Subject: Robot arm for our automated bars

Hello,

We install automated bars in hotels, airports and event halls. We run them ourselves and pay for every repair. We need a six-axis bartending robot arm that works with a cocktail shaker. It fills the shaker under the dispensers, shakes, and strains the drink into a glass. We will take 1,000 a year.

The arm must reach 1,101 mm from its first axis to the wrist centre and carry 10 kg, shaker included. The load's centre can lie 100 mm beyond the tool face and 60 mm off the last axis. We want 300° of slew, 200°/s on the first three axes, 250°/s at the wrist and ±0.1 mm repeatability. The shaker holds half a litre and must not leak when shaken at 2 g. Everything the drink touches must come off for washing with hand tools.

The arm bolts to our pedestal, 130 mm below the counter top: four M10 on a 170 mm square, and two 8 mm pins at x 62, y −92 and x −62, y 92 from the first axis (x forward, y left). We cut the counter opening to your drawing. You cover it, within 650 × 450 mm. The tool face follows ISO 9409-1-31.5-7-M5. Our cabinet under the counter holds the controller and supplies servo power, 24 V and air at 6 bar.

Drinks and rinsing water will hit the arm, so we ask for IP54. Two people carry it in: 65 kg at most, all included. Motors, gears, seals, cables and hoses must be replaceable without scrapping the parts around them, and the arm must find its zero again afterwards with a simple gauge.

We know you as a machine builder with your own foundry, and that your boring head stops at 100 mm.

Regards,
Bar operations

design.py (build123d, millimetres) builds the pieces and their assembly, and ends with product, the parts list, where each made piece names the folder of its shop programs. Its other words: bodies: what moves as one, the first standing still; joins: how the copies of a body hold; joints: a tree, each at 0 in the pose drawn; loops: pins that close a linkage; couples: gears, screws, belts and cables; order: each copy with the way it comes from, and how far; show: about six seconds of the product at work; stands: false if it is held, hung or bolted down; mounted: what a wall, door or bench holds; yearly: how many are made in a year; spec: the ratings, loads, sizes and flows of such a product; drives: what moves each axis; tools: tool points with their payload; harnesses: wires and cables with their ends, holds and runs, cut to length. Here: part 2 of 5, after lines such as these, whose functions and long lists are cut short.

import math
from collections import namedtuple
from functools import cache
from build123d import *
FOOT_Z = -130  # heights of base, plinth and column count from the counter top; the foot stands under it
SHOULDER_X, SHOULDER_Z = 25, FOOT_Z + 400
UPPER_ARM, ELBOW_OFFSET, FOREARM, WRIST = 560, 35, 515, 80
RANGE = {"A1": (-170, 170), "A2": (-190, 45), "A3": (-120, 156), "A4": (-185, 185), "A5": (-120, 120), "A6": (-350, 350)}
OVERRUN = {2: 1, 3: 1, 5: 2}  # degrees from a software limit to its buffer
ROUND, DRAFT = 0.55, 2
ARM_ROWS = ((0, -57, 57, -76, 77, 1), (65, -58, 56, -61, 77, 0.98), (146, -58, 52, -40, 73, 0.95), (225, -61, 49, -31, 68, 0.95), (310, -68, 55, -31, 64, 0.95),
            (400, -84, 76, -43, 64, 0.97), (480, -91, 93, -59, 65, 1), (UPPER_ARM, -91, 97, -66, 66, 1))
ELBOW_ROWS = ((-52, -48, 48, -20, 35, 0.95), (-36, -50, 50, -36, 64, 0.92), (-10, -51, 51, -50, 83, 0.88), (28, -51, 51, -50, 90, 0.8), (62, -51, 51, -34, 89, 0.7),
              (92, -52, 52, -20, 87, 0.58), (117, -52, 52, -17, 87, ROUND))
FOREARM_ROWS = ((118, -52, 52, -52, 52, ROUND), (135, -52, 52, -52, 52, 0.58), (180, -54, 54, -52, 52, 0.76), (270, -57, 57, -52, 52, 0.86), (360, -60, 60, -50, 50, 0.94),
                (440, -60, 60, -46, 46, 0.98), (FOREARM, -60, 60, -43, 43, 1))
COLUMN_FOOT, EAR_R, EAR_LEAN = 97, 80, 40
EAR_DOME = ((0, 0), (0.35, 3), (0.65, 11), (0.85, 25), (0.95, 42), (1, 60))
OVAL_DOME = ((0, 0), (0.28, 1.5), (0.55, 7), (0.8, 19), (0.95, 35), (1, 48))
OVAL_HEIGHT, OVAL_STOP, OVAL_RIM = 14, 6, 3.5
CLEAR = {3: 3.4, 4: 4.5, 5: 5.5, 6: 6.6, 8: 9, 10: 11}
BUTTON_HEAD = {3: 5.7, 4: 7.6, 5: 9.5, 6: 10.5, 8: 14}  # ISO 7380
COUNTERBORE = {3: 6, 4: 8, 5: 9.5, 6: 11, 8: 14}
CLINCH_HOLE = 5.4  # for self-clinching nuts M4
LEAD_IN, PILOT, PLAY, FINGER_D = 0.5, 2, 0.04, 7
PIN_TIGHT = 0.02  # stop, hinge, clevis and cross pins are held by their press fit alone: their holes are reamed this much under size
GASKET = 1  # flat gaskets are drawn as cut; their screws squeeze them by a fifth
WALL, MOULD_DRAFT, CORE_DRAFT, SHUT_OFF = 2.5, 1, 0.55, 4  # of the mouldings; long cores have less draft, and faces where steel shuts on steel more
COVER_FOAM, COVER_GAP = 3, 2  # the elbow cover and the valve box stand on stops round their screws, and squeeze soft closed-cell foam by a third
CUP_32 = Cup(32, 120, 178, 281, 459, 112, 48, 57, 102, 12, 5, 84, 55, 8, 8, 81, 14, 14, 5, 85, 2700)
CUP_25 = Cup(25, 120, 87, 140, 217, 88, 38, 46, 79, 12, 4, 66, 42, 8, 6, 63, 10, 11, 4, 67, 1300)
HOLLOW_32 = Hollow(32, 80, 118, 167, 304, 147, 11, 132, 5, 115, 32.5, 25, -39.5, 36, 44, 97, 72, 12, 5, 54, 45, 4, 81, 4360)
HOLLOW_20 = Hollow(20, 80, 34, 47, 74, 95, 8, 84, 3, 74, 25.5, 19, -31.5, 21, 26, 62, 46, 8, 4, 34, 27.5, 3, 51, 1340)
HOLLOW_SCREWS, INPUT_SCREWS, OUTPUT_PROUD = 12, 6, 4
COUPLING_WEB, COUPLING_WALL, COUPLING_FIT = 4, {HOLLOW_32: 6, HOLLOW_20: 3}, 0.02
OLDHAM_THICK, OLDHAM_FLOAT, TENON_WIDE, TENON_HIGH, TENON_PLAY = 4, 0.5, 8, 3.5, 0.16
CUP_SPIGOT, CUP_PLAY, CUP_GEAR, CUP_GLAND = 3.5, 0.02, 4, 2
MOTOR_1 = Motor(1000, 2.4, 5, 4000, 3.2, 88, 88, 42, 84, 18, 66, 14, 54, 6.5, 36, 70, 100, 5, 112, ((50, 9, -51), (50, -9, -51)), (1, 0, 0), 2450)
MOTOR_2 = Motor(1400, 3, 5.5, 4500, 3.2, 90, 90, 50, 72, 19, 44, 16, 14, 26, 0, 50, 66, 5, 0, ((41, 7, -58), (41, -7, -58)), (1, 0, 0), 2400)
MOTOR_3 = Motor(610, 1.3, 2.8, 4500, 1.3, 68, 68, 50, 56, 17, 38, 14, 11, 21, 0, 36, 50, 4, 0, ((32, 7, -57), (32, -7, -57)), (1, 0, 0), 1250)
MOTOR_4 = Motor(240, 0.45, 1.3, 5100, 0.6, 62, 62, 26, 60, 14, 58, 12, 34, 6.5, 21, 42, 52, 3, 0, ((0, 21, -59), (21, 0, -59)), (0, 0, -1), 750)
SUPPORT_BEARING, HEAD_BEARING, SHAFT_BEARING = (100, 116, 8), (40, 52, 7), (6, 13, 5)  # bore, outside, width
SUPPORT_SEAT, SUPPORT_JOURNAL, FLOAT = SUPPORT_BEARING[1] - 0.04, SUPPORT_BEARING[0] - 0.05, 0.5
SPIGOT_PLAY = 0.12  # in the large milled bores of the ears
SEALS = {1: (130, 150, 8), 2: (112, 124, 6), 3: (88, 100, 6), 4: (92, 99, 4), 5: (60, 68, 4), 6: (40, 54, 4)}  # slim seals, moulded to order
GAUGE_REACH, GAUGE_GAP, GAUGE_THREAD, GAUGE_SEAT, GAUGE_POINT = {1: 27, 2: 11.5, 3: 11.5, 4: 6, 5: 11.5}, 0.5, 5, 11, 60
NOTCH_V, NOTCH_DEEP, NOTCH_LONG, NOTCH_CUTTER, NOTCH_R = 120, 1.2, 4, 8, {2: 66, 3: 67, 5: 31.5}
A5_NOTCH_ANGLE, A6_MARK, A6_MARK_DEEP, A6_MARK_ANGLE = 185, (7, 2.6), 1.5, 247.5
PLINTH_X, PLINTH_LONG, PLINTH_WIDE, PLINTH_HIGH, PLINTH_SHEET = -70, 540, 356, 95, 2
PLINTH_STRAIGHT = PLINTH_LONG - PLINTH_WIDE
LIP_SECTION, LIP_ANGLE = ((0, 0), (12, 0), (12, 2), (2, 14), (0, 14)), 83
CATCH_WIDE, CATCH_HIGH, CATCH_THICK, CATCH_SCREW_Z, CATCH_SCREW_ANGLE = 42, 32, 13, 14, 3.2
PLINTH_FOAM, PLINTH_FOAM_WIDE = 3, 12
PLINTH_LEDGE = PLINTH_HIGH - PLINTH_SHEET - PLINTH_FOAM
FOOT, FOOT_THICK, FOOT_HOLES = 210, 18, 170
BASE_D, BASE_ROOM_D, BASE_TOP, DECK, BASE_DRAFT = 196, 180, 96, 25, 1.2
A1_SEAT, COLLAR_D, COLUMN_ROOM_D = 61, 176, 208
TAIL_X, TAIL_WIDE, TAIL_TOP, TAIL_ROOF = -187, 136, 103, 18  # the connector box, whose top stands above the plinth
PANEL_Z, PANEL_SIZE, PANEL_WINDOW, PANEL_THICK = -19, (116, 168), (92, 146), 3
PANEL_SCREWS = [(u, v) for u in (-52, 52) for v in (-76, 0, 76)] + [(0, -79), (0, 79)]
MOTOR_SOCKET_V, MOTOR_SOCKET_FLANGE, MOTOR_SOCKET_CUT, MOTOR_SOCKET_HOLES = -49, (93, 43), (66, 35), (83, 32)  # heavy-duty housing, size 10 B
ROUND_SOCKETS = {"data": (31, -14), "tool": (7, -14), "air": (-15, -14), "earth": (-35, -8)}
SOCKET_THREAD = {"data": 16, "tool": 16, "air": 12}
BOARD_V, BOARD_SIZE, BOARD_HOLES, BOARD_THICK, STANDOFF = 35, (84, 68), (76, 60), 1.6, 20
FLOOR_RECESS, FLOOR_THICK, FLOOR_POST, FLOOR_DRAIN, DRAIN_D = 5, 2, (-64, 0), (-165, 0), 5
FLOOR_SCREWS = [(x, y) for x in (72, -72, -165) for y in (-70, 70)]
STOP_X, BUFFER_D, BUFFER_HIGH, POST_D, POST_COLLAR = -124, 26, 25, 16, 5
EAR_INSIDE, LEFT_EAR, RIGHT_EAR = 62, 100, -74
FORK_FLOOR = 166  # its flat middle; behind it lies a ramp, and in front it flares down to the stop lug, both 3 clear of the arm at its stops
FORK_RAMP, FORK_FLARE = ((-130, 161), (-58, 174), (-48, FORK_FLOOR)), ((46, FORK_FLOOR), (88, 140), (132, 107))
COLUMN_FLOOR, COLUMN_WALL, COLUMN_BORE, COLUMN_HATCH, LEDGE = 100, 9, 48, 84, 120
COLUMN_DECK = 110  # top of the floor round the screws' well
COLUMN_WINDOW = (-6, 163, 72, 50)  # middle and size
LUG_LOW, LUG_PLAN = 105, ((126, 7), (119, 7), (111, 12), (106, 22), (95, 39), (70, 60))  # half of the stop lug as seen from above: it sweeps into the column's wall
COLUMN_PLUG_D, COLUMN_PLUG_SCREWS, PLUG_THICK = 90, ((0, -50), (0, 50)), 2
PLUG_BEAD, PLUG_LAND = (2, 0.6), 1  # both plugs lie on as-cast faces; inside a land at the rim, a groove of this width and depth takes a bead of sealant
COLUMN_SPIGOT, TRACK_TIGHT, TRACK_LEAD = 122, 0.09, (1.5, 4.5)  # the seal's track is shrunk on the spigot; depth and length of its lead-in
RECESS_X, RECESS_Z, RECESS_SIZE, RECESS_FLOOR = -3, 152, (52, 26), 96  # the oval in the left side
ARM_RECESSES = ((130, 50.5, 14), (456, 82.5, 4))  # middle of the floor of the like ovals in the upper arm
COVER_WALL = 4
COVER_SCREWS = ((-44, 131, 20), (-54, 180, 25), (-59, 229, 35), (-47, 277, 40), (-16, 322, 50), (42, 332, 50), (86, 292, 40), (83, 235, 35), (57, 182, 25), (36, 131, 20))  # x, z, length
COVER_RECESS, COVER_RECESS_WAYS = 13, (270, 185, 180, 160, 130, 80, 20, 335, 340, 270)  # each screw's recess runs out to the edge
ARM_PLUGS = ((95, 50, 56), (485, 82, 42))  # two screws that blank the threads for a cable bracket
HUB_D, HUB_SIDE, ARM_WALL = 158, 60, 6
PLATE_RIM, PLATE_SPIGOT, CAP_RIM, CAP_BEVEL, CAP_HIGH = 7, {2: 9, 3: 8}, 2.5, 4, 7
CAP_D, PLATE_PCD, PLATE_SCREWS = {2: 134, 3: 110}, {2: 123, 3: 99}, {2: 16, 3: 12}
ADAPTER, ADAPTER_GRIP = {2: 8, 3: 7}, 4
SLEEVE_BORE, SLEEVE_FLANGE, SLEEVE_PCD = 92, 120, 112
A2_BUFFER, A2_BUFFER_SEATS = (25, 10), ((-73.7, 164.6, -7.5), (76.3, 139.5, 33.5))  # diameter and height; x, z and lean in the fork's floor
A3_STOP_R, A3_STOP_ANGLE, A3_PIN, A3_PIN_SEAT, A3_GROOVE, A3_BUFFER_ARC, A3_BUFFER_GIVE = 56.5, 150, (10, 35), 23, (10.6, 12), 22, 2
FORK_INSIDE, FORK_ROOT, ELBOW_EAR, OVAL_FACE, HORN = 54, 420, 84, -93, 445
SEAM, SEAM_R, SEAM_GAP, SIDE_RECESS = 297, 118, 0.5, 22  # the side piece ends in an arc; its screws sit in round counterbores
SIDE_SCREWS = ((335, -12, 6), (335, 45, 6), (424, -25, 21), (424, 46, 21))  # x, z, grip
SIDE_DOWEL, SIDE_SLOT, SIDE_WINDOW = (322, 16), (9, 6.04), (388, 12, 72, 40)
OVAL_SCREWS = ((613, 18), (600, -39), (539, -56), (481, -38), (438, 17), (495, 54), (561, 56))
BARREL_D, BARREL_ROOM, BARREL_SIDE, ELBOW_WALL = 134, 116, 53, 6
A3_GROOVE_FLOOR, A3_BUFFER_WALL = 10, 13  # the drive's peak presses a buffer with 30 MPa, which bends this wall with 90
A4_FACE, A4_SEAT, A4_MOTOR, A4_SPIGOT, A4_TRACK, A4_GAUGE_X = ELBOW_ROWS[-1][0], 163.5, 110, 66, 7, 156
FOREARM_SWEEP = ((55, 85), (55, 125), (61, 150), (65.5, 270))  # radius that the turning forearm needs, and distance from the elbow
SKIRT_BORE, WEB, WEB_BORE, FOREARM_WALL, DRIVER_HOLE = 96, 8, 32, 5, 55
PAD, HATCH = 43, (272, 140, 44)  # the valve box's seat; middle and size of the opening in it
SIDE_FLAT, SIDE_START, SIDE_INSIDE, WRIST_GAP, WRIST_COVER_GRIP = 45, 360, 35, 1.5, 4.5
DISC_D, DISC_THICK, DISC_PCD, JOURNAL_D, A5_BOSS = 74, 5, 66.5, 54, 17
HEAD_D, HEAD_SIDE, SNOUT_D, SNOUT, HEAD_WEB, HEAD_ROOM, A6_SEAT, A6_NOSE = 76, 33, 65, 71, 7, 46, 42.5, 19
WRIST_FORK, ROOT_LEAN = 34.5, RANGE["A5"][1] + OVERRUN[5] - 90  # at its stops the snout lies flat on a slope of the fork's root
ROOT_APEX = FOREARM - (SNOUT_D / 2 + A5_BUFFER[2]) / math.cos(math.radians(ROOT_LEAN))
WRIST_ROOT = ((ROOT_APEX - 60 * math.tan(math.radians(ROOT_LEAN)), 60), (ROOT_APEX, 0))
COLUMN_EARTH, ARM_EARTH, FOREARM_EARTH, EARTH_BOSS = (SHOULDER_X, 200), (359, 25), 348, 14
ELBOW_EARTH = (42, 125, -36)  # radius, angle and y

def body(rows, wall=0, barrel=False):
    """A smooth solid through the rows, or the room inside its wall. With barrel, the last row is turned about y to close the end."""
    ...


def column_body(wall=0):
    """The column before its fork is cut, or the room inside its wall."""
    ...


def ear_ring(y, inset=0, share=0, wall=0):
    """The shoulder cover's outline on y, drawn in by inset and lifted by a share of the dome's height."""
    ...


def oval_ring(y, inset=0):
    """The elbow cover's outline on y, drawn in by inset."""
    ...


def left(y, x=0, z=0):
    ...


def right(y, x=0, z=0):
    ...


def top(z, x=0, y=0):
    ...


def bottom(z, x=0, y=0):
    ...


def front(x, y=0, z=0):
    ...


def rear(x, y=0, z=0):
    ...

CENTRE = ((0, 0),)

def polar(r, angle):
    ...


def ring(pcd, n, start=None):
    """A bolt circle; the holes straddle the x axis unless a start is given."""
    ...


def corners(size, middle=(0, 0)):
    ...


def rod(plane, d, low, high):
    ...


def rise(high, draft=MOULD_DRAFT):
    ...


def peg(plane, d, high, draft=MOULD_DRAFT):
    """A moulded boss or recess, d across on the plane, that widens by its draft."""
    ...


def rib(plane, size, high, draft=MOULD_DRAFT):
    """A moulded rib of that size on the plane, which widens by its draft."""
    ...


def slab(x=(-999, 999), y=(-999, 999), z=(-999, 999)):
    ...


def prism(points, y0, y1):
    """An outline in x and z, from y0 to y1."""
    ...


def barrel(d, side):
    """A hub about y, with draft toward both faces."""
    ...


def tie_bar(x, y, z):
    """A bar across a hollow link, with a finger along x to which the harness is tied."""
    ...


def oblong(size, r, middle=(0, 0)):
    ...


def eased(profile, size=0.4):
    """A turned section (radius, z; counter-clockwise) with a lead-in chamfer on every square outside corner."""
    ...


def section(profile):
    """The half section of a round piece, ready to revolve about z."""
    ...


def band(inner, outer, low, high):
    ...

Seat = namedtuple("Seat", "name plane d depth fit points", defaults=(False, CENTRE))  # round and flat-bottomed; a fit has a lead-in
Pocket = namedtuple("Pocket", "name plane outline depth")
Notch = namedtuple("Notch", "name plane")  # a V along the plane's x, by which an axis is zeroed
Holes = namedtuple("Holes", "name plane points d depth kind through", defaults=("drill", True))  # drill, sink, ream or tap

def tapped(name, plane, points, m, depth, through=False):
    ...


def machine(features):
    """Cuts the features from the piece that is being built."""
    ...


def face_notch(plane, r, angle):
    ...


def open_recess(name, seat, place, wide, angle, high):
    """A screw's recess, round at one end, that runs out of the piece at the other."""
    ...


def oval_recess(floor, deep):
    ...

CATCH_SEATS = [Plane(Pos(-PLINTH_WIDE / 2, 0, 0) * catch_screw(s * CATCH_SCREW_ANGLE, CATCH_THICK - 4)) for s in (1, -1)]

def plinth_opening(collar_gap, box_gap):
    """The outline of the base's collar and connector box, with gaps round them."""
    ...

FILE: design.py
@cache
def make_plinth_top():
    with BuildPart() as plate:
        with BuildSketch():
            SlotOverall(PLINTH_LONG - 2 * PLINTH_SHEET - 0.2, PLINTH_WIDE - 2 * PLINTH_SHEET - 0.2)
            add(plinth_opening(0.3, 1.2), mode=Mode.SUBTRACT)
        extrude(amount=PLINTH_SHEET / 2, both=True)
        split(bisect_by=right(0))
    return plate.part


@cache
def make_plinth_seal():
    """Closed-cell foam under the top's inner edge. It presses on the base and on its twin, and yields on the ledge to the counter's height"""
    with BuildPart() as seal:
        with BuildSketch():
            Rectangle(PLINTH_LONG - 2 * PLINTH_SHEET - 1, 2 * PLINTH_FOAM_WIDE)
            add(plinth_opening(PLINTH_FOAM_WIDE, PLINTH_FOAM_WIDE))
            add(plinth_opening(-0.5, -0.5), mode=Mode.SUBTRACT)
        extrude(amount=PLINTH_FOAM / 2, both=True)
        split(bisect_by=right(0))
    return seal.part


@cache
def make_plinth_lip():
    ends = [Face(Wire.make_polygon([(s * PLINTH_STRAIGHT / 2, -PLINTH_WIDE / 2 - u, z) for u, z in LIP_SECTION])) for s in (-1, 1)]
    with BuildPart() as lip:
        extrude(ends[0], amount=PLINTH_STRAIGHT, dir=(1, 0, 0))
        for s, end in zip((-1, 1), ends):
            revolve(end, Axis((s * PLINTH_STRAIGHT / 2, 0, 0), (0, 0, s)), LIP_ANGLE)
    return lip.part


def catch_body(wall=0):
    """Drafted sides and a bevelled face, or the room behind them."""
    thick, bevel = CATCH_THICK + 2 - wall, 4 - 0.6 * wall
    with BuildPart(mode=Mode.PRIVATE) as catch:
        for x, inset in ((0, wall), (thick - bevel, wall + rise(thick)), (thick, wall + bevel)):
            low = wall + rise(x)
            with BuildSketch(front(x - 2, 0, low)) as outline:
                Rectangle(CATCH_WIDE - 2 * inset, CATCH_HIGH - inset - low, align=(Align.CENTER, Align.MIN))
                fillet(outline.vertices().group_by(Axis.Y)[-1], 18 - inset)
                fillet(outline.vertices().group_by(Axis.Y)[0], 1.5)
        loft(ruled=True)
    return catch.part


@cache
def make_plinth_catch():
    """Bridges the seam at each end, with a screw in each half."""
    bosses = [front(-2, seat.origin.Y, CATCH_SCREW_Z) for seat in CATCH_SEATS]
    with BuildPart() as catch:
        with BuildPart(mode=Mode.PRIVATE) as room:
            add(catch_body(WALL))
            add([peg(boss, 9.5, CATCH_THICK + 2) for boss in bosses], mode=Mode.SUBTRACT)
            add([peg(boss.offset(CATCH_THICK - 2 - WALL), 13.5, 6) for boss in bosses], mode=Mode.SUBTRACT)
            add(rib(front(-2, 0, CATCH_SCREW_Z), (CATCH_WIDE, 1.5), CATCH_THICK + 2), mode=Mode.SUBTRACT)
        add(catch_body())
        add([room.part, rod(top(0, -PLINTH_WIDE / 2), PLINTH_WIDE, -1, CATCH_HIGH + 1)], mode=Mode.SUBTRACT)
        add([peg(seat, 8.6, 6, CATCH_SCREW_ANGLE + MOULD_DRAFT) for seat in CATCH_SEATS], mode=Mode.SUBTRACT)
        add([peg(boss, CLEAR[4] + 1.3, CATCH_THICK - 1, -CATCH_SCREW_ANGLE) for boss in bosses], mode=Mode.SUBTRACT)
    return catch.part


# ================================================================ base and first axis
PANEL = rear(TAIL_X, 0, PANEL_Z)
WELL_DRAIN = front(84, 34, A1_SEAT + HOLLOW_32.flange + 2)
CARTRIDGE_LEAN, GAUGE_SLANT, A1_GAUGE_Z = {2: -45, 3: 90 - A3_STOP_ANGLE}, 45, PLINTH_LEDGE - 5.2
GAUGE_OFF = {axis: reach + GAUGE_GAP for axis, reach in GAUGE_REACH.items()}
A5_GAUGE = polar(NOTCH_R[5], A5_NOTCH_ANGLE)
CARTRIDGES = {1: front(COLUMN_SPIGOT / 2 + GAUGE_OFF[1], 0, A1_GAUGE_Z),  # under the plinth
              2: Plane(Pos(SHOULDER_X, HUB_SIDE, SHOULDER_Z) * Rot(0, CARTRIDGE_LEAN[2], 0) * Pos(0, 0, NOTCH_R[2]) * Rot(-GAUGE_SLANT, 0, 0) * Pos(0, 0, GAUGE_OFF[2] + 1)),
              3: Plane(Rot(0, CARTRIDGE_LEAN[3], 0) * Pos(0, FORK_INSIDE, NOTCH_R[3]) * Rot(GAUGE_SLANT, 0, 0) * Pos(0, 0, GAUGE_OFF[3] + 1)),
              4: bottom(-HOLLOW_20.od / 2 - GAUGE_OFF[4], A4_GAUGE_X),  # under the forearm
              5: right(-HEAD_SIDE - GAUGE_OFF[5], *A5_GAUGE)}  # under the right wrist cover


def cartridge_hole(axis, sunk, wall):
    return [Seat("cartridge seat", CARTRIDGES[axis].offset(sunk), GAUGE_SEAT, sunk), tapped("zeroing cartridge", CARTRIDGES[axis], CENTRE, 6, wall, True)]


EARTHS = {"column": right(RIGHT_EAR, *COLUMN_EARTH), "upper arm": right(-FORK_INSIDE, *ARM_EARTH), "elbow": right(ELBOW_EARTH[2], *polar(*ELBOW_EARTH[:2])), "forearm": top(PAD, FOREARM_EARTH)}


def floor_outline(play=0):
    with BuildSketch() as outline:
        Circle(BASE_ROOM_D / 2 + 5 + play)
        add(oblong((264 + 2 * play, 152 + 2 * play), 8 + play, (-53, 0)))
    return outline.sketch


@cache
def base_skin():
    lean = (TAIL_TOP - FOOT_Z) * math.tan(math.radians(BASE_DRAFT))
    with BuildPart() as base:
        extrude(top(FOOT_Z) * oblong((-TAIL_X + 2 * lean, TAIL_WIDE + 2 * lean), 14, (TAIL_X / 2, 0)), amount=TAIL_TOP - FOOT_Z, taper=BASE_DRAFT)
        chamfer(base.edges().group_by(Axis.Z)[-1], 4)
        with BuildSketch(top(FOOT_Z)):
            Circle(BASE_D / 2)
        extrude(amount=BASE_TOP - FOOT_Z, taper=BASE_DRAFT)
        extrude(top(FOOT_Z) * oblong((FOOT, FOOT), 14), amount=FOOT_THICK, taper=DRAFT)
        extrude(top(FOOT_Z) * oblong((140, 172), 14, (TAIL_X + 60, 0)), amount=FOOT_THICK, taper=DRAFT)
    return base.part


@cache
def base_room():
    with BuildPart() as room:
        with BuildSketch(top(FOOT_Z)):
            Circle(BASE_ROOM_D / 2)
        extrude(amount=A1_SEAT - DECK - FOOT_Z, taper=BASE_DRAFT)
        fillet(room.edges().sort_by(Axis.Z)[-1], 10)
        extrude(top(FOOT_Z) * oblong((140, 126), 14, (-109, 0)), amount=A1_SEAT - DECK - 10 - FOOT_Z, taper=BASE_DRAFT)
        extrude(top(FOOT_Z) * oblong((94, 130), 14, (-134, 0)), amount=TAIL_TOP - TAIL_ROOF - FOOT_Z, taper=BASE_DRAFT)
    return room.part


def base_features():
    u, (_, seal, wide) = HOLLOW_32, SEALS[1]
    with BuildSketch() as ledge:
        Circle(COLUMN_ROOM_D / 2)
        Circle(COLLAR_D / 2, mode=Mode.SUBTRACT)
    return [Pocket("floor plate recess", bottom(FOOT_Z), floor_outline(0.5), FLOOR_RECESS),
            Holes("foot bolts", bottom(FOOT_Z), corners((FOOT_HOLES, FOOT_HOLES)), CLEAR[10], FOOT_THICK),
            Holes("locating pins", bottom(FOOT_Z), ((62, 92), (-62, -92)), 8, FOOT_THICK, "ream"),
            tapped("floor plate screws", bottom(FOOT_Z + FLOOR_RECESS), FLOOR_SCREWS, 4, 8),
            Seat("room for the column", top(TAIL_TOP), COLUMN_ROOM_D, TAIL_TOP - BASE_TOP),
            Pocket("ledge for the plinth", top(BASE_TOP), ledge.sketch, BASE_TOP - PLINTH_LEDGE),
            Seat("seal seat", top(BASE_TOP), seal, wide, True),
            Seat("room for the reducer's flange", top(BASE_TOP - wide), u.od + 1, BASE_TOP - wide - A1_SEAT),
            Seat("reducer bore", top(A1_SEAT), u.body, DECK + 1, True),
            tapped("reducer screws", top(A1_SEAT), ring(u.pcd, HOLLOW_SCREWS), u.m, 11),
            Seat("stop seat", top(TAIL_TOP, STOP_X), BUFFER_D + 4, 1),
            tapped("stop screw", top(TAIL_TOP - 1, STOP_X), CENTRE, 8, TAIL_ROOF - 1, True),
            Pocket("cartridge seat", CARTRIDGES[1].offset(6), oblong((GAUGE_SEAT + 1, 18), 4, (0, 3)), 6), tapped("zeroing cartridge", CARTRIDGES[1], CENTRE, 6, 15, True),
            Seat("spot face of the drain", WELL_DRAIN.offset(7), 2 * DRAIN_D, 7), Holes("drain of the reducer's well", WELL_DRAIN, CENTRE, DRAIN_D, 22),
            Pocket("connector plate seat", PANEL.offset(5), oblong([v + 2 for v in PANEL_SIZE], 7), 5),
            Pocket("connector window", PANEL, oblong(PANEL_WINDOW, 7), 12),
            tapped("connector plate screws", PANEL, PANEL_SCREWS, 4, 12, True)]


def make_base():
    with BuildPart() as base:
        add(base_skin())
        add(base_room(), mode=Mode.SUBTRACT)
        machine(base_features())
    return base.part


def make_floor_plate():
    with BuildPart() as plate:
        extrude(floor_outline(), amount=FLOOR_THICK)
        machine([Holes("screws", top(FLOOR_THICK), FLOOR_SCREWS, CLEAR[4], FLOOR_THICK), Holes("tie post", top(FLOOR_THICK), [FLOOR_POST], CLEAR[3], FLOOR_THICK),
                 Holes("drain", top(FLOOR_THICK), [FLOOR_DRAIN], DRAIN_D, FLOOR_THICK)])
    return plate.part


PANEL_THREADS = [tapped("earth", top(PANEL_THICK), [ROUND_SOCKETS["earth"]], 4, PANEL_THICK, True)]


def make_connector_plate():
    face = top(PANEL_THICK)
    with BuildPart() as plate:
        extrude(oblong(PANEL_SIZE, 6), amount=PANEL_THICK)
        machine([Pocket("motor socket", face, oblong(MOTOR_SOCKET_CUT, 2, (0, MOTOR_SOCKET_V)), PANEL_THICK), Holes("screws", face, PANEL_SCREWS, CLEAR[4], PANEL_THICK),
                 Holes("board", face, corners(BOARD_HOLES, (0, BOARD_V)), CLEAR[3], PANEL_THICK), *PANEL_THREADS,
                 Holes("clinch nuts", face, corners(MOTOR_SOCKET_HOLES, (0, MOTOR_SOCKET_V)), CLINCH_HOLE, PANEL_THICK),
                 *(Holes(name, face, [ROUND_SOCKETS[name]], m + 0.2, PANEL_THICK) for name, m in SOCKET_THREAD.items())])
    return plate.part


def make_panel_gasket():
    with BuildPart() as gasket:
        extrude(oblong(PANEL_SIZE, 6), amount=GASKET)
        machine([Pocket("window", top(GASKET), oblong(PANEL_WINDOW, 7), GASKET), Holes("screws", top(GASKET), PANEL_SCREWS, CLEAR[4], GASKET)])
    return gasket.part


def make_socket_gasket():
    with BuildPart() as gasket:
        extrude(oblong(MOTOR_SOCKET_FLANGE, 4), amount=GASKET)
        machine([Pocket("window", top(GASKET), oblong(MOTOR_SOCKET_CUT, 2), GASKET), Holes("screws", top(GASKET), corners(MOTOR_SOCKET_HOLES), CLEAR[4], GASKET)])
    return gasket.part


def make_resolver_board():
    with BuildPart() as board:
        Box(*BOARD_SIZE, BOARD_THICK, align=(Align.CENTER, Align.CENTER, Align.MIN))
        with GridLocations(*BOARD_HOLES, 2, 2):
            Hole(1.6)
    return board.part


STOP_POST = eased([(4.5, 0), (POST_D / 2, 0), (POST_D / 2, BUFFER_HIGH), (10, BUFFER_HIGH), (10, BUFFER_HIGH + POST_COLLAR), (4.5, BUFFER_HIGH + POST_COLLAR)])


def make_stop_post():
    with BuildPart() as post:
        revolve(section(STOP_POST))
    return post.part


A1_MOTOR = HOLLOW_32.in_z - 23  # the motor's face, from the reducer's seat
A1_ADAPTER = eased([(MOTOR_1.pilot / 2, A1_MOTOR), (MOTOR_1.flange / 2, A1_MOTOR), (MOTOR_1.flange / 2, -HOLLOW_32.below), (HOLLOW_32.in_d / 2 + 10 - PLAY / 2, -HOLLOW_32.below),
                    (HOLLOW_32.in_d / 2 + 10 - PLAY / 2, PILOT - HOLLOW_32.below), (MOTOR_1.pilot / 2, PILOT - HOLLOW_32.below)])
A1_ADAPTER_HOLES = [Holes("motor screws", bottom(A1_MOTOR), ring(MOTOR_1.pcd, 4), CLEAR[MOTOR_1.m], -HOLLOW_32.below - A1_MOTOR)]


def make_a1_adapter():
    with BuildPart() as adapter:
        revolve(section(A1_ADAPTER))
        machine(A1_ADAPTER_HOLES)
    return adapter.part


def coupling_long(u):
    """The hub: its web, the heads of its screws and its slot."""
    return COUPLING_WEB + u.in_m + TENON_HIGH + OLDHAM_FLOAT


def coupling_profile(u):
    """z = 0 lies on the reducer's input end, on whose h7 the hub is centred."""
    r, out, long = (u.in_d + COUPLING_FIT) / 2, u.in_d / 2 + COUPLING_WALL[u], coupling_long(u)
    return eased([(r, -long), (out, -long), (out, PILOT + 1), (r, PILOT + 1), (r, 0), (u.bore / 2, 0), (u.bore / 2, -COUPLING_WEB), (r, -COUPLING_WEB)])


def coupling_features(u):
    return [Pocket("slot", bottom(-coupling_long(u)), oblong((u.in_d + 2 * COUPLING_WALL[u] + 10, TENON_WIDE), 3.2), TENON_HIGH + OLDHAM_FLOAT),
            Holes("input screws", top(0), ring(u.in_pcd, INPUT_SCREWS), CLEAR[u.in_m], COUPLING_WEB)]


def make_coupling(u):
    with BuildPart() as coupling:
        revolve(section(coupling_profile(u)))
        machine(coupling_features(u))
    return coupling.part


def oldham_profile(u):
    """z = 0 lies on the hub."""
    return band(u.bore + 2, u.in_d + 2 * COUPLING_WALL[u], -OLDHAM_THICK - TENON_HIGH, TENON_HIGH)


def make_oldham_ring(u):
    """Takes up 0.5 of offset between the two shafts; at the drive's peak its tenons bear 5 MPa."""
    half = (TENON_WIDE - TENON_PLAY) / 2
    with BuildPart() as slider:
        revolve(section(oldham_profile(u)))
        for side in ((half, 99), (-99, -half)):
            add([slab(y=side, z=(0, 99)), slab(side, z=(-99, -OLDHAM_THICK))], mode=Mode.SUBTRACT)
    return slider.part


TUBE_LOW = {1: -177, 4: -127.5}  # the guide tubes' far ends; their two cores meet half way


def make_a1_guide_tube():
    """Lines the spinning bores of reducer and motor, and is centred by its bead in the resolver's case; z = 0 is the column's floor."""
    r, seat, low = HOLLOW_32.bore / 2 - 1, COLUMN_BORE / 2 - 0.1, TUBE_LOW[1]
    waist = r - 2.2
    mouth = waist + rise(-low / 2, CORE_DRAFT)
    with BuildPart() as tube:
        revolve(section([(r - 0.8, low), (r + 0.2, low), (r + 0.8, low + 1), (r + 0.8, low + 2.5), (r, low + 3.3), (r, -12.5), (seat, -6), (seat, 0), (seat + 4, 0.1), (seat + 4, 2),
                         (seat - 1, 2), (seat - 2, 1), (seat - 2.2, -5.2), (mouth + 1, -10.2), (mouth, -13), (waist, low / 2), (mouth, low + 2)]))
    return tube.part


# ================================================================ column and shoulder
A1_OUTPUT = A1_SEAT + HOLLOW_32.out_z
COLUMN_TIE = (-4, -48, 132)
A2_BUFFERS = [Plane(Pos(x, 0, z) * Rot(0, lean, 0)) for x, z, lean in A2_BUFFER_SEATS]


def column_fork(y0, y1, drop=0):
    with BuildSketch(mode=Mode.PRIVATE) as gap:
        with BuildLine():
            Polyline(FORK_FLARE[-1], (FORK_FLARE[-1][0], 370), (FORK_RAMP[0][0], 370), *FORK_RAMP, FORK_FLARE[0])
            ThreePointArc(*FORK_FLARE)
        make_face()
    return Solid.extrude(right(y0, 0, -drop) * gap.face(), (0, y1 - y0, 0))


def stop_lug():
    other = [(x, -y) for x, y in LUG_PLAN]
    with BuildPart(mode=Mode.PRIVATE) as lug:
        with BuildSketch(top(LUG_LOW)):
            with BuildLine():
                Spline(*LUG_PLAN)
                Line(LUG_PLAN[-1], other[-1])
                Spline(*other)
                Line(other[0], LUG_PLAN[0])
            make_face()
        extrude(amount=FORK_FLOOR - LUG_LOW, dir=(0, 0, 1))
    return lug.part


@cache
def column_skin(stock=0):
    with BuildPart() as column:
        add(column_body())
        add(stop_lug())
        add(column_fork(-150, EAR_INSIDE), mode=Mode.SUBTRACT)
        add([slab(y=(-150, RIGHT_EAR - stock), z=(LEDGE, 400)), slab(y=(LEFT_EAR + stock, 150), z=(190, 400))], mode=Mode.SUBTRACT)
        add(Solid.make_loft([ear_ring(-EAR_INSIDE, -0.3), ear_ring(RIGHT_EAR - stock)]))
        add(rod(top(0), COLUMN_SPIGOT + 2 * stock, A1_OUTPUT - 3 - stock, COLUMN_FLOOR))
    return column.part


@cache
def column_room():
    x, z, wide, high = COLUMN_WINDOW
    with BuildPart() as room:
        add(column_body(COLUMN_WALL))
        add([column_fork(-150, EAR_INSIDE + 7, 7), slab(z=(0, COLUMN_FLOOR + 1))], mode=Mode.SUBTRACT)
        revolve(section([(46, COLUMN_FLOOR), (99, COLUMN_FLOOR), (99, COLUMN_DECK + 11), (88, COLUMN_DECK), (55, COLUMN_DECK)]), mode=Mode.SUBTRACT)  # the floor, which carries the whole arm
        add([rod(seat, A2_BUFFER[0] + 12, -10, 10) for seat in A2_BUFFERS], mode=Mode.SUBTRACT)  # bosses under the buffers
        add([slab(y=(-150, -EAR_INSIDE + 4)), slab(y=(RECESS_FLOOR - 6, 150)), slab(z=(245, 400)), rod(left(0, SHOULDER_X, SHOULDER_Z), HUB_D - 10, 0, 150)], mode=Mode.SUBTRACT)
        extrude(right(-50) * oblong((wide - 16, 24), 10, (x, z - 15)), amount=50)
        extrude(right(-EAR_INSIDE - 5) * oblong((wide, high), 12, (x, z)), amount=36)
        add(rod(top(0), COLUMN_HATCH, 150, 175))
        add(rod(left(COLUMN_TIE[1], *COLUMN_TIE[::2]), FINGER_D, -22, 7), mode=Mode.SUBTRACT)  # the harness is tied to this finger
    return room.part


def column_features():
    u, out, ear = HOLLOW_32, left(LEFT_EAR, SHOULDER_X, SHOULDER_Z), right(RIGHT_EAR, SHOULDER_X, SHOULDER_Z)
    thick = -RIGHT_EAR - EAR_INSIDE
    return [Seat("output plate bore", out, CUP_32.od + 2, LEFT_EAR - EAR_INSIDE, True),
            Seat("seal seat", right(EAR_INSIDE, SHOULDER_X, SHOULDER_Z), *SEALS[2][1:]),
            tapped("output plate screws", out, ring(PLATE_PCD[2], PLATE_SCREWS[2]), 4, 11),
            *oval_recess(left(RECESS_FLOOR, RECESS_X, RECESS_Z), 7),
            Seat("sleeve flange", ear, SLEEVE_FLANGE + 0.5, 4),
            Seat("sleeve bore", ear.offset(-4), SUPPORT_BEARING[0] + 4, thick - 4, True),
            tapped("sleeve screws", ear.offset(-4), ring(SLEEVE_PCD, 6), 3, thick - 4, True),
            tapped("earth screw", EARTHS["column"], CENTRE, 4, 8),
            tapped("cover screws", right(RIGHT_EAR), [p[:2] for p in COVER_SCREWS], 4, 8),
            Seat("output pilot", bottom(A1_OUTPUT - 3), u.out_d, 3, True),
            Seat("guide tube seat", bottom(A1_OUTPUT), COLUMN_BORE, COLUMN_FLOOR - A1_OUTPUT + 2),
            Seat("screw head seat", top(COLUMN_FLOOR + 1), u.out_pcd + 10, 1),
            Holes("output screws", bottom(A1_OUTPUT), ring(u.out_pcd, u.out_n), CLEAR[u.out_m], COLUMN_FLOOR - A1_OUTPUT + 1),
            Notch("zeroing notch", Plane((COLUMN_SPIGOT / 2, 0, A1_GAUGE_Z - 1), x_dir=(0, 0, 1), z_dir=(1, 0, 0))),
            *cartridge_hole(2, 10, 13),
            *(f for seat in A2_BUFFERS for f in (Seat("buffer seat", seat.offset(A2_BUFFER[1]), A2_BUFFER[0] + 3, A2_BUFFER[1]), tapped("buffer stud", seat, CENTRE, 6, 10, True)))]

COLUMN_PLUG_THREADS = [tapped("plug screws", top(FORK_FLOOR), COLUMN_PLUG_SCREWS, 4, 7, True)]


def make_column():
    with BuildPart() as column:
        add(column_skin())
        add(column_room(), mode=Mode.SUBTRACT)
        machine([*column_features(), *COLUMN_PLUG_THREADS])
    return column.part


def seal_track_profile():
    (d, _, wide), bore, (lead, long), high = SEALS[1], (COLUMN_SPIGOT - TRACK_TIGHT) / 2, TRACK_LEAD, COLUMN_FOOT
    low = BASE_TOP - wide
    return eased([(bore, low), (d / 2 - lead, low), (d / 2, low + long), (d / 2, high), (bore, high)])


def make_a1_seal_track():
    """Fine turned and hard anodised. Its cone opens the seal's lip as the column is lowered"""
    with BuildPart() as track:
        revolve(section(seal_track_profile()))
    return track.part


def bead_ring(across):
    """The way of the sealant under a plug of that size."""
    r = across / 2 - PLUG_LAND
    with BuildSketch(mode=Mode.PRIVATE) as bead:
        Circle(r)
        Circle(r - PLUG_BEAD[0], mode=Mode.SUBTRACT)
    return bead.sketch


@cache
def make_column_plug_seal():
    """Laid on wet; the plug's groove forms it"""
    with BuildPart() as seal:
        extrude(bead_ring(COLUMN_PLUG_D), amount=PLUG_BEAD[1])
    return seal.part


def make_column_plug():
    """The screwed cover over the A1 output screws"""
    r = COLUMN_HATCH / 2
    with BuildPart() as plug:
        with BuildSketch() as outline:
            Circle(COLUMN_PLUG_D / 2)
            SlotCenterPoint((0, 0), COLUMN_PLUG_SCREWS[1], 14)
            fillet([v for v in outline.vertices() if abs(v.X) < 10 and abs(v.Y) < COLUMN_PLUG_D / 2], 6)
        extrude(amount=PLUG_THICK)
        revolve(section([(r - 2.3, 0), (r - 2.1, -4), (r - 0.9, -4), (r - 0.6, -3), (r - 0.5, 0)]))
        add(make_column_plug_seal(), mode=Mode.SUBTRACT)
        machine([Holes("screws", top(PLUG_THICK), COLUMN_PLUG_SCREWS, CLEAR[4], PLUG_THICK)])
    return plug.part


COVER_FACE = RIGHT_EAR - GASKET
COVER_BITE = 6.5  # how far the cover's screws go into the column


def shoulder_dome(wall=0):
    return Solid.make_loft([ear_ring(COVER_FACE, inset + wall * (1 - 0.7 * share), share, wall) for share, inset in EAR_DOME])


@cache
def shoulder_room(stock=0):
    with BuildPart() as room:
        add(shoulder_dome(COVER_WALL + 1))
        add([Solid.make_cone(10 + stock, 12 + stock, 70, right(COVER_FACE + 1, x, z)) for x, z, _ in COVER_SCREWS], mode=Mode.SUBTRACT)  # screw bosses
        webs = [tuple(Vector(x, z) + Vector(polar(7, angle)))[:2] for (x, z, _), angle in zip(COVER_SCREWS, COVER_RECESS_WAYS)]
        add([Solid.make_cone(9.5 + stock, 11.5 + stock, 70, right(COVER_FACE + 1, x, z)) for x, z in webs], mode=Mode.SUBTRACT)  # webs from the bosses to the wall
    return room.part


@cache
def shoulder_cover_casting():
    with BuildPart() as cover:
        add(shoulder_dome())
        add(shoulder_room(), mode=Mode.SUBTRACT)
    return cover.part


def shoulder_cover_features():
    out = [open_recess("screw recess", right(RIGHT_EAR + COVER_BITE - length), (x, z), COVER_RECESS, angle, 24) for (x, z, length), angle in zip(COVER_SCREWS, COVER_RECESS_WAYS)]
    for length in sorted({p[2] for p in COVER_SCREWS}):
        out.append(Holes("screws", left(COVER_FACE), [(x, -z) for x, z, long in COVER_SCREWS if long == length], CLEAR[4], length - COVER_BITE - GASKET))
    return out


def make_shoulder_cover():
    with BuildPart() as cover:
        add(shoulder_cover_casting())
        machine(shoulder_cover_features())
    return cover.part


def make_shoulder_gasket():
    with BuildPart() as gasket:
        extrude(shoulder_cover_casting().faces().filter_by(Plane.XZ).sort_by(SortBy.AREA)[-1], amount=GASKET, dir=(0, 1, 0))
        machine([Holes("screws", right(COVER_FACE), [p[:2] for p in COVER_SCREWS], CLEAR[4], GASKET)])
    return gasket.part


# The sleeve's z = 0 is the right ear's outer face, and z points into the hub.
SLEEVE_SHOULDER = -RIGHT_EAR - HUB_SIDE
BEARING_SLEEVE = eased([(SLEEVE_BORE / 2 + 3, 0), (SLEEVE_FLANGE / 2, 0), (SLEEVE_FLANGE / 2, 4), (SUPPORT_BEARING[0] / 2 + 2 - SPIGOT_PLAY / 2, 4),
                        (SUPPORT_BEARING[0] / 2 + 2 - SPIGOT_PLAY / 2, SLEEVE_SHOULDER - FLOAT), (SUPPORT_JOURNAL / 2, SLEEVE_SHOULDER - FLOAT), (SUPPORT_JOURNAL / 2, SLEEVE_SHOULDER + 8),
                        (SLEEVE_BORE / 2 + 2, SLEEVE_SHOULDER + 8), (SLEEVE_BORE / 2, SLEEVE_SHOULDER + 6), (SLEEVE_BORE / 2, 3)])
SLEEVE_HOLES = [Holes("screws", bottom(0), ring(SLEEVE_PCD, 6), CLEAR[3], 4, "sink")]


def make_bearing_sleeve():
    with BuildPart() as sleeve:
        revolve(section(BEARING_SLEEVE))
        machine(SLEEVE_HOLES)
    return sleeve.part


# ================================================================ pieces of the A2 and A3 drives
MAIN_DRIVES = {2: (CUP_32, MOTOR_2, LEFT_EAR), 3: (CUP_25, MOTOR_3, ELBOW_EAR)}
UNIT_SEAT = {k: ear - PLATE_SPIGOT[k] + PILOT - u.long for k, (u, _, ear) in MAIN_DRIVES.items()}


def adapter_profile(axis):
    """z = 0 is the reducer's input face."""
    (u, m, _), thick = MAIN_DRIVES[axis], ADAPTER[axis]
    return eased([(m.pilot / 2, -thick), ((u.od - 0.2) / 2, -thick), ((u.od - 0.2) / 2, 0), ((u.teeth - CUP_PLAY) / 2, 0), ((u.teeth - CUP_PLAY) / 2, CUP_SPIGOT), (m.pilot / 2, CUP_SPIGOT)])


def adapter_features(axis):
    (u, m, _), thick = MAIN_DRIVES[axis], ADAPTER[axis]
    return [Holes("reducer screws", top(0), ring(u.pcd, u.n), CLEAR[u.m], thick), Holes("motor screws", top(CUP_SPIGOT), ring(m.pcd, 4), CLEAR[m.m], thick + CUP_SPIGOT),
            Seat("motor screw heads", top(CUP_SPIGOT), COUNTERBORE[m.m], thick + CUP_SPIGOT - ADAPTER_GRIP, points=ring(m.pcd, 4))]


def make_motor_adapter(axis):
    with BuildPart() as adapter:
        revolve(section(adapter_profile(axis)))
        machine(adapter_features(axis))
    return adapter.part


def plate_profile(axis):
    """z = 0 is the ear's outer face."""
    u, low = MAIN_DRIVES[axis][0], -PLATE_SPIGOT[axis]
    spigot = (u.od + 2 - SPIGOT_PLAY) / 2
    return eased([(0, low + PILOT), (u.out_d / 2, low + PILOT), (u.out_d / 2, low), (spigot, low), (spigot, 0), (CAP_D[axis] / 2, 0), (CAP_D[axis] / 2, PLATE_RIM), (0, PLATE_RIM)])


def plate_features(axis):
    u, face, thick = MAIN_DRIVES[axis][0], top(PLATE_RIM), PLATE_RIM + PLATE_SPIGOT[axis] - PILOT
    inner, outer = ring(u.out_pcd, u.out_n), ring(PLATE_PCD[axis], PLATE_SCREWS[axis])
    return [Holes("output screws", face, inner, CLEAR[u.out_m], thick), Holes("ear screws", face, outer, CLEAR[4], PLATE_RIM),
            Seat("output screw heads", face, COUNTERBORE[u.out_m], u.out_m + 0.5, points=inner), Seat("ear screw heads", face, COUNTERBORE[4], 4.2, points=outer),
            tapped("cap screw", face, CENTRE, 6, thick, True)]


def make_output_plate(axis):
    with BuildPart() as plate:
        revolve(section(plate_profile(axis)))
        machine(plate_features(axis))
    return plate.part


def cap_profile(axis):
    r, eye = CAP_D[axis] / 2, 0.15 * CAP_D[axis]
    return [(CLEAR[6] / 2, 0), (r, 0), (r, CAP_RIM), (r - CAP_BEVEL, CAP_RIM + CAP_BEVEL / 2), (eye + 3, CAP_HIGH), (eye, CAP_HIGH), (eye - 2, 3), (CLEAR[6] / 2, 3)]


CAP_HOLES = [Seat("hole for a pin spanner", top(3), 5, 2, points=((10, 0),))]


def make_joint_cap(axis):
    with BuildPart() as cap:
        revolve(section(cap_profile(axis)))
        machine(CAP_HOLES)
    return cap.part


# ================================================================ upper arm: the origin lies on A2, x points to A3, z to the arm's back
ARM_TIES = ((128, -30, -16), (366, -28, 0))


def arm_fork(grow=0):
    """The gap for the elbow housing, with a scoop on each side that clears the forearm when A3 has squeezed its buffer."""
    sweep = Solid.revolve(section([(0, FOREARM_SWEEP[0][1]), *((r + grow, x) for r, x in FOREARM_SWEEP), (0, FOREARM_SWEEP[-1][1])]), 360, Axis.Z)
    ends = [limit + math.copysign(OVERRUN[3] + A3_BUFFER_GIVE, limit) for limit in RANGE["A3"]]
    with BuildPart() as fork:
        with BuildSketch():
            with Locations((FORK_ROOT + 150, 0)):
                SlotOverall(300 + 2 * grow, 2 * (FORK_INSIDE - 2 + grow))
        extrude(amount=85, both=True)
        add([Pos(UPPER_ARM, 0, 0) * Rot(0, angle, 0) * front(0, 0, ELBOW_OFFSET).location * sweep for angle in ends])
    return fork.part


def beyond_seam(y, gap=0, draft=0):
    """All that lies to the right of y, from the curved seam to the elbow."""
    with BuildPart(mode=Mode.PRIVATE) as side:
        with BuildSketch(right(y, SEAM + SEAM_R + 150)):
            SlotCenterToCenter(300, 2 * (SEAM_R - gap))
        extrude(amount=60, taper=draft)
    return side.part


@cache
def arm_skin(stock=0):
    with BuildPart() as arm:
        add(body(ARM_ROWS, barrel=True))
        add(barrel(HUB_D, HUB_SIDE + stock))
        add([slab(y=(ELBOW_EAR + stock, 150)), beyond_seam(-FORK_INSIDE - stock, stock)], mode=Mode.SUBTRACT)
    return arm.part


@cache
def arm_room():
    x, z, long, wide = SIDE_WINDOW
    with BuildPart() as room:
        add(body(ARM_ROWS, ARM_WALL))
        add([slab((-10, 40)), slab((FORK_ROOT + 4, 700)), slab((SEAM - 6, 700), (-150, 8 - FORK_INSIDE))], mode=Mode.SUBTRACT)
        add(rod(left(10), HUB_D - 4, 0, 60), mode=Mode.SUBTRACT)  # wall that carries the reducer
        add(rod(right(-46), HUB_D - 4, 0, 20), mode=Mode.SUBTRACT)  # wall that carries the support bearing
        add(rod(left(0), HUB_D - 2 * ARM_WALL - 2, -46, 10))
        extrude(right(-34) * oblong((long, wide), 14, (x, z)), amount=46)
        extrude(EARTHS["upper arm"].offset(-8) * oblong((2 * EARTH_BOSS, 2 * EARTH_BOSS), 6, (-EARTH_BOSS / 2, EARTH_BOSS / 2)), amount=40, mode=Mode.SUBTRACT)  # corner for the earth screw
        add(arm_fork(ARM_WALL), mode=Mode.SUBTRACT)
        add([rod(right(-30, x, z), 22, 0, 30) for x, z, _ in SIDE_SCREWS], mode=Mode.SUBTRACT)  # screw bosses
        x, y, z = ARM_RECESSES[0]
        extrude(left(y - ARM_WALL, x, z) * oblong([v + 10 for v in RECESS_SIZE[::-1]], 16), amount=10, mode=Mode.SUBTRACT)  # pad behind the oval
        x, y, z = ARM_PLUGS[0]
        add(rod(left(y, x, z), 17, -14, 10), mode=Mode.SUBTRACT)  # boss behind the plug
        add([tie_bar(*place) for place in ARM_TIES], mode=Mode.SUBTRACT)
    return room.part


def arm_features():
    u, seat, ear = CUP_32, UNIT_SEAT[2] - ADAPTER[2], left(ELBOW_EAR, UPPER_ARM)
    inside, joint = right(FORK_INSIDE, UPPER_ARM), right(-FORK_INSIDE)
    return [Seat("reducer bore", left(HUB_SIDE), u.od, HUB_SIDE - seat, True),
            Seat("motor passage", left(seat), MOTOR_2.corner + 1, seat - 9),
            tapped("reducer screws", left(seat), ring(u.pcd, u.n), u.m, 11),
            Seat("output plate bore", ear, CUP_25.od + 2, ELBOW_EAR - FORK_INSIDE + 3, True),
            tapped("output plate screws", ear, ring(PLATE_PCD[3], PLATE_SCREWS[3]), 4, 11),
            Seat("bearing seat", right(-HUB_SIDE), SUPPORT_SEAT, SUPPORT_BEARING[2], True),
            Seat("cable passage", right(SUPPORT_BEARING[2] - HUB_SIDE), SUPPORT_BEARING[1] - 5, 7),
            face_notch(left(HUB_SIDE), NOTCH_R[2], CARTRIDGE_LEAN[2]), face_notch(inside, NOTCH_R[3], A3_STOP_ANGLE),
            *(f for x, y, z in ARM_RECESSES for f in oval_recess(Plane(left(y, x, z).location * Rot(0, 0, 90)), 5)),
            *(f for x, y, z in ARM_PLUGS for f in (Seat("plug seat", left(y + 6, x, z), COUNTERBORE[6], 6), tapped("plug", left(y, x, z), CENTRE, 5, 8.5))),
            Seat("seal seat", inside, *SEALS[3][1:], True),
            Holes("stop pin", inside, [polar(A3_STOP_R, A3_STOP_ANGLE)], A3_PIN[0] - PIN_TIGHT, A3_PIN_SEAT, "ream", False),
            tapped("side piece screws", joint, [p[:2] for p in SIDE_SCREWS], 8, 16),
            Holes("dowel", joint, [SIDE_DOWEL], 6, 9, "ream"), tapped("earth screw", EARTHS["upper arm"], CENTRE, 4, 8, True)]


def make_upper_arm():
    with BuildPart() as arm:
        add(arm_skin())
        add(arm_fork(), mode=Mode.SUBTRACT)
        add([slab((HORN, 700), (-FORK_INSIDE - 1, 0)), slab((FORK_ROOT + 44, 700), (-10, FORK_INSIDE))], mode=Mode.SUBTRACT)
        add(arm_room(), mode=Mode.SUBTRACT)
        machine(arm_features())
    return arm.part


@cache
def side_skin(stock=0):
    with BuildPart() as side:
        add(body(ARM_ROWS, barrel=True))
        add(Solid.make_loft([oval_ring(-48, -3.5), oval_ring(OVAL_FACE - stock)]))
        add(beyond_seam(stock - FORK_INSIDE, SEAM_GAP - rise(stock, DRAFT), DRAFT), mode=Mode.INTERSECT)
    return side.part


@cache
def side_room():
    x, z, long, wide = SIDE_WINDOW
    with BuildPart() as room:
        add(Solid.make_loft([oval_ring(-FORK_INSIDE - 6, 14), oval_ring(OVAL_FACE - 20, 12)]))
        with BuildSketch(top(z)):  # cable channel
            Polygon((x - long / 2, -40), (x - long / 2, -62), (x - 16, -70), (x + 22, -77), (x + 70, -85), (x + 70, -61), (x + long / 2 + 8, -59), (x + long / 2, -54), (x + long / 2, -40), align=None)
        extrude(amount=wide / 2, both=True)
    return room.part


def side_features():
    out = [Seat("cable passage", left(SUPPORT_BEARING[2] - BARREL_SIDE, UPPER_ARM), SLEEVE_BORE, 16, True),
           Pocket("dowel slot", left(-FORK_INSIDE, *SIDE_DOWEL), oblong(SIDE_SLOT, 2.5), 8),
           tapped("cover screws", right(OVAL_FACE), OVAL_SCREWS, 3, 8)]
    for grip in sorted({p[2] for p in SIDE_SCREWS}):
        points, seat = [p[:2] for p in SIDE_SCREWS if p[2] == grip], right(-FORK_INSIDE - grip)
        out += [Seat("counterbores", seat.offset(20), SIDE_RECESS, 20, points=points), Holes("screws", seat, points, CLEAR[8], grip)]
    return out


def make_side_piece():
    with BuildPart() as side:
        add(side_skin())
        add(rod(left(-FORK_INSIDE, UPPER_ARM), SUPPORT_BEARING[0] + 4, 0, FORK_INSIDE - BARREL_SIDE - FLOAT))
        add(rod(left(-BARREL_SIDE, UPPER_ARM), SUPPORT_JOURNAL, -FLOAT, SUPPORT_BEARING[2]))
        chamfer(side.edges().sort_by(Axis.Y)[-1], LEAD_IN)
        add(side_room(), mode=Mode.SUBTRACT)
        machine(side_features())
    return side.part


OVAL_SEAT = OVAL_FACE - COVER_GAP


def make_elbow_cover():
    with BuildPart() as cover:
        with BuildPart(mode=Mode.PRIVATE) as room:
            add(Solid.make_loft([oval_ring(OVAL_SEAT - share * (OVAL_HEIGHT - WALL), inset + OVAL_RIM * (1 - share ** 3)) for share, inset in OVAL_DOME]))
            add([peg(right(OVAL_FACE, x, z), 10.5, OVAL_HEIGHT + COVER_GAP) for x, z in OVAL_SCREWS], mode=Mode.SUBTRACT)  # screw bosses
        add(Solid.make_loft([oval_ring(OVAL_SEAT - share * OVAL_HEIGHT, inset) for share, inset in OVAL_DOME]))
        add(room.part, mode=Mode.SUBTRACT)
        add([rod(right(OVAL_FACE, x, z), OVAL_STOP, 0, COVER_GAP) for x, z in OVAL_SCREWS])
        add([peg(right(OVAL_SEAT - 3, x, z), 6.8, OVAL_HEIGHT) for x, z in OVAL_SCREWS], mode=Mode.SUBTRACT)  # screw recesses
        machine([Holes("screws", right(OVAL_SEAT - 3), OVAL_SCREWS, CLEAR[3], 3 + COVER_GAP)])
    return cover.part


def make_elbow_gasket():
    with BuildPart() as gasket:
        extrude(Face(oval_ring(OVAL_SEAT, 0.2), [oval_ring(OVAL_SEAT, 13)]), amount=COVER_FOAM, dir=(0, 1, 0))
        machine([Holes("stops", right(OVAL_SEAT), OVAL_SCREWS, OVAL_STOP, COVER_FOAM)])
    return gasket.part


# ================================================================ elbow housing: the origin lies on A3, x runs along the forearm
ELBOW_TIE = (16, 48)
ELBOW_PLUG = top(87, 82)  # a screw closes the hole through which the arm is tested for leaks
A4_SCREWS = [polar(HOLLOW_20.pcd / 2, angle) for angle in range(0, 360, 360 // HOLLOW_SCREWS) if angle % 180 != 90]  # between the reducer's screws
A4_DOWEL = polar(A4_SPIGOT / 2 + 6, 90)
A3_GROOVE_ENDS = [A3_STOP_ANGLE + limit + math.copysign(OVERRUN[3] + A3_BUFFER_ARC, limit) for limit in RANGE["A3"]]


def stop_arc(start, end, wide, r=A3_STOP_R):
    with BuildSketch() as groove:
        with BuildLine(mode=Mode.PRIVATE):
            way = CenterArc((0, 0), r, start, end - start)
        SlotArc(way, wide)
    return groove.sketch


@cache
def make_a3_buffer():
    """Fills an end of the groove in which the stop pin runs."""
    wide, deep = A3_GROOVE
    with BuildPart() as buffer:
        extrude(stop_arc(0, A3_BUFFER_ARC, wide - 0.1), amount=deep / 2, both=True)
        split(bisect_by=Plane(Rot(0, 0, A3_BUFFER_ARC) * right(-A3_PIN[0] / 2).location))
    return buffer.part


@cache
def elbow_skin(stock=0):
    with BuildPart() as housing:
        add(body(ELBOW_ROWS))
        add(barrel(BARREL_D, BARREL_SIDE + stock))
        add(Solid.make_cone(13, 12, BARREL_SIDE + stock, left(0, *polar(NOTCH_R[3], A3_STOP_ANGLE))))  # boss for the zeroing cartridge
        start, end = A3_GROOVE_ENDS[1] - A3_BUFFER_ARC, A3_GROOVE_ENDS[0] + 360
        extrude(left(0) * stop_arc(-start, -end, 2 * A3_BUFFER_WALL, A3_STOP_R + A3_GROOVE[0] / 2), amount=BARREL_SIDE + stock, dir=(0, 1, 0), taper=1)  # wall behind the buffers
    return housing.part


@cache
def elbow_room():
    with BuildPart() as room:
        add(body(ELBOW_ROWS, ELBOW_WALL))
        add([slab((-99, -20)), slab((A4_FACE - 17, 200))], mode=Mode.SUBTRACT)
        add(rod(left(0), BARREL_ROOM, -41, 40))
        add([slab(y=(-99, -41)), slab(y=(40, 99)), rod(left(11), CUP_25.od + 10, 0, 50)], mode=Mode.SUBTRACT)  # side walls and the reducer's boss
        add(rod(left(BARREL_SIDE - A3_GROOVE[1] - A3_GROOVE_FLOOR), BARREL_D, 0, 20), mode=Mode.SUBTRACT)  # floor of the stop groove
        extrude(Plane(EARTHS["elbow"].location * Rot(0, 0, ELBOW_EARTH[1])).offset(2) * oblong((50, EARTH_BOSS), 6, (25 - EARTH_BOSS / 2, 0)), amount=-15, mode=Mode.SUBTRACT)  # lug for the earth screw
        add(rod(left(0, *ELBOW_TIE), 9, -50, 50), mode=Mode.SUBTRACT)  # the harness is tied to this bar
    return room.part


def elbow_features():
    u, seat, nose = CUP_25, UNIT_SEAT[3] - ADAPTER[3], front(A4_FACE, 0, ELBOW_OFFSET)
    return [Seat("reducer bore", left(BARREL_SIDE), u.od, BARREL_SIDE - seat, True),
            Seat("motor passage", left(seat), MOTOR_3.corner + 2, seat - 10),
            tapped("reducer screws", left(seat), ring(u.pcd, u.n), u.m, seat - 11, True),
            Pocket("stop groove", left(BARREL_SIDE), stop_arc(-A3_GROOVE_ENDS[0], -A3_GROOVE_ENDS[1], A3_GROOVE[0]), A3_GROOVE[1]),
            Seat("bearing seat", right(-BARREL_SIDE), SUPPORT_SEAT, SUPPORT_BEARING[2], True),
            Seat("cable passage", right(SUPPORT_BEARING[2] - BARREL_SIDE), SUPPORT_BEARING[1] - 5, 4.5),
            Seat("motor bore", nose, A4_SPIGOT, 18, True),
            tapped("adapter screws", nose, A4_SCREWS, 4, 11),
            Holes("adapter dowel", nose, [A4_DOWEL], 4, 6, "ream", False),
            *cartridge_hole(3, 14, 15),
            Seat("earth spot", EARTHS["elbow"].offset(3), EARTH_BOSS + 2, 3), tapped("earth screw", EARTHS["elbow"], CENTRE, 4, 8),
            Seat("plug seat", ELBOW_PLUG.offset(3), BUTTON_HEAD[8] + 2, 3), tapped("plug", ELBOW_PLUG, CENTRE, 8, 8, True)]


def make_elbow_housing():
    with BuildPart() as housing:
        add(elbow_skin())
        add(elbow_room(), mode=Mode.SUBTRACT)
        machine(elbow_features())
    return housing.part


# z is the distance from the elbow along A4.
A4_FLOOR, A4_SUNK = A4_SEAT - HOLLOW_20.below - 1, 6
A4_ADAPTER = eased([(MOTOR_4.pilot / 2, A4_MOTOR), ((A4_SPIGOT - PLAY) / 2, A4_MOTOR), ((A4_SPIGOT - PLAY) / 2, A4_FACE), (SEALS[4][0] / 2 - 0.7, A4_FACE), (SEALS[4][0] / 2, A4_FACE + 2),
                    (SEALS[4][0] / 2, A4_FACE + A4_TRACK), (HOLLOW_20.od / 2, A4_FACE + A4_TRACK), (HOLLOW_20.od / 2, A4_SEAT), (HOLLOW_20.body / 2, A4_SEAT), (HOLLOW_20.body / 2, A4_FLOOR),
                    (30, A4_FLOOR), (30, A4_MOTOR + 5), (MOTOR_4.pilot / 2, A4_MOTOR + 5)])
A4_NOTCH = Notch("zeroing notch", Plane((0, -HOLLOW_20.od / 2, A4_GAUGE_X), x_dir=(0, 0, 1), z_dir=(0, -1, 0)))
A4_ADAPTER_HOLES = [Holes("housing screws", top(A4_SEAT), A4_SCREWS, CLEAR[4], A4_SEAT - A4_FACE), Seat("their heads", top(A4_SEAT), COUNTERBORE[4], A4_SUNK, points=A4_SCREWS),
                    tapped("reducer screws", top(A4_SEAT), ring(HOLLOW_20.pcd, HOLLOW_SCREWS), 3, 10), Holes("motor screws", bottom(A4_MOTOR), ring(MOTOR_4.pcd, 4), CLEAR[3], 5),
                    Holes("dowel", bottom(A4_FACE, *A4_DOWEL), CENTRE, 4, 7, "ream", False), A4_NOTCH]


def make_a4_adapter():
    with BuildPart() as adapter:
        revolve(section(A4_ADAPTER))
        machine(A4_ADAPTER_HOLES)
    return adapter.part


# ================================================================ wrist body: the origin lies on A4, above the elbow
A4_OUTPUT = A4_SEAT + HOLLOW_20.out_z
SKIRT_END = A4_SEAT + HOLLOW_20.flange + 4
FOREARM_TIE = (336, -14, -31)  # far from the elbow's tie, to spread the twist, and under the driver's way to the A4 screws
A5_DOWELS = [polar(DISC_PCD / 2, angle) for angle in (160, 200)]
SIDES = {5: left(SIDE_FLAT), 6: right(-SIDE_FLAT)}


def make_a4_guide_tube():
    """Its bead centres it in the resolver's case; z = 0 is the reducer's output face."""
    r, seat, low = HOLLOW_20.bore / 2 - 0.7, WEB_BORE / 2 - 0.1, TUBE_LOW[4]
    waist = r - 1.6
    mouth = waist + rise(-low / 2, CORE_DRAFT)
    with BuildPart() as tube:
        revolve(section([(mouth + 0.2, low), (r + 0.1, low), (r + 0.5, low + 1), (r + 0.5, low + 5), (r, low + 6), (r, -0.1), (seat + 1.9, 0.1), (seat + 1.9, 1.95), (seat, 2), (seat, WEB),
                         (seat - 1.4, WEB), (seat - 1.6, 2.6), (seat - 2.4, 1.8), (mouth + 1.5, 1.8), (mouth + 0.4, 1.2), (mouth, 0), (waist, low / 2), (mouth, low + 1)]))
    return tube.part


def wrist_fork(grow=0):
    root = [(x - grow, z) for x, z in WRIST_ROOT]
    return prism([*root, *[(x, -z) for x, z in root[-2::-1]], (580, -60), (580, 60)], -WRIST_FORK - grow, WRIST_FORK + grow)


@cache
def wrist_room():
    x, long, wide = HATCH
    with BuildPart() as room:
        add(body(FOREARM_ROWS, FOREARM_WALL))
        add([slab((0, A4_OUTPUT + WEB + 1)), slab((0, SIDE_START + 4), z=(PAD - 9, 99))], mode=Mode.SUBTRACT)
        add([slab((SIDE_START - 6, 600), (SIDE_INSIDE, 99)), slab((SIDE_START - 6, 600), (-99, -SIDE_INSIDE))], mode=Mode.SUBTRACT)
        add(wrist_fork(FOREARM_WALL + 1), mode=Mode.SUBTRACT)
        add(rod(front(ROOT_APEX), DRIVER_HOLE, -30, 10))
        extrude(top(PAD - 12) * oblong((long, wide), 12, (x, 0)), amount=40)
        add(tie_bar(*FOREARM_TIE), mode=Mode.SUBTRACT)
    return room.part
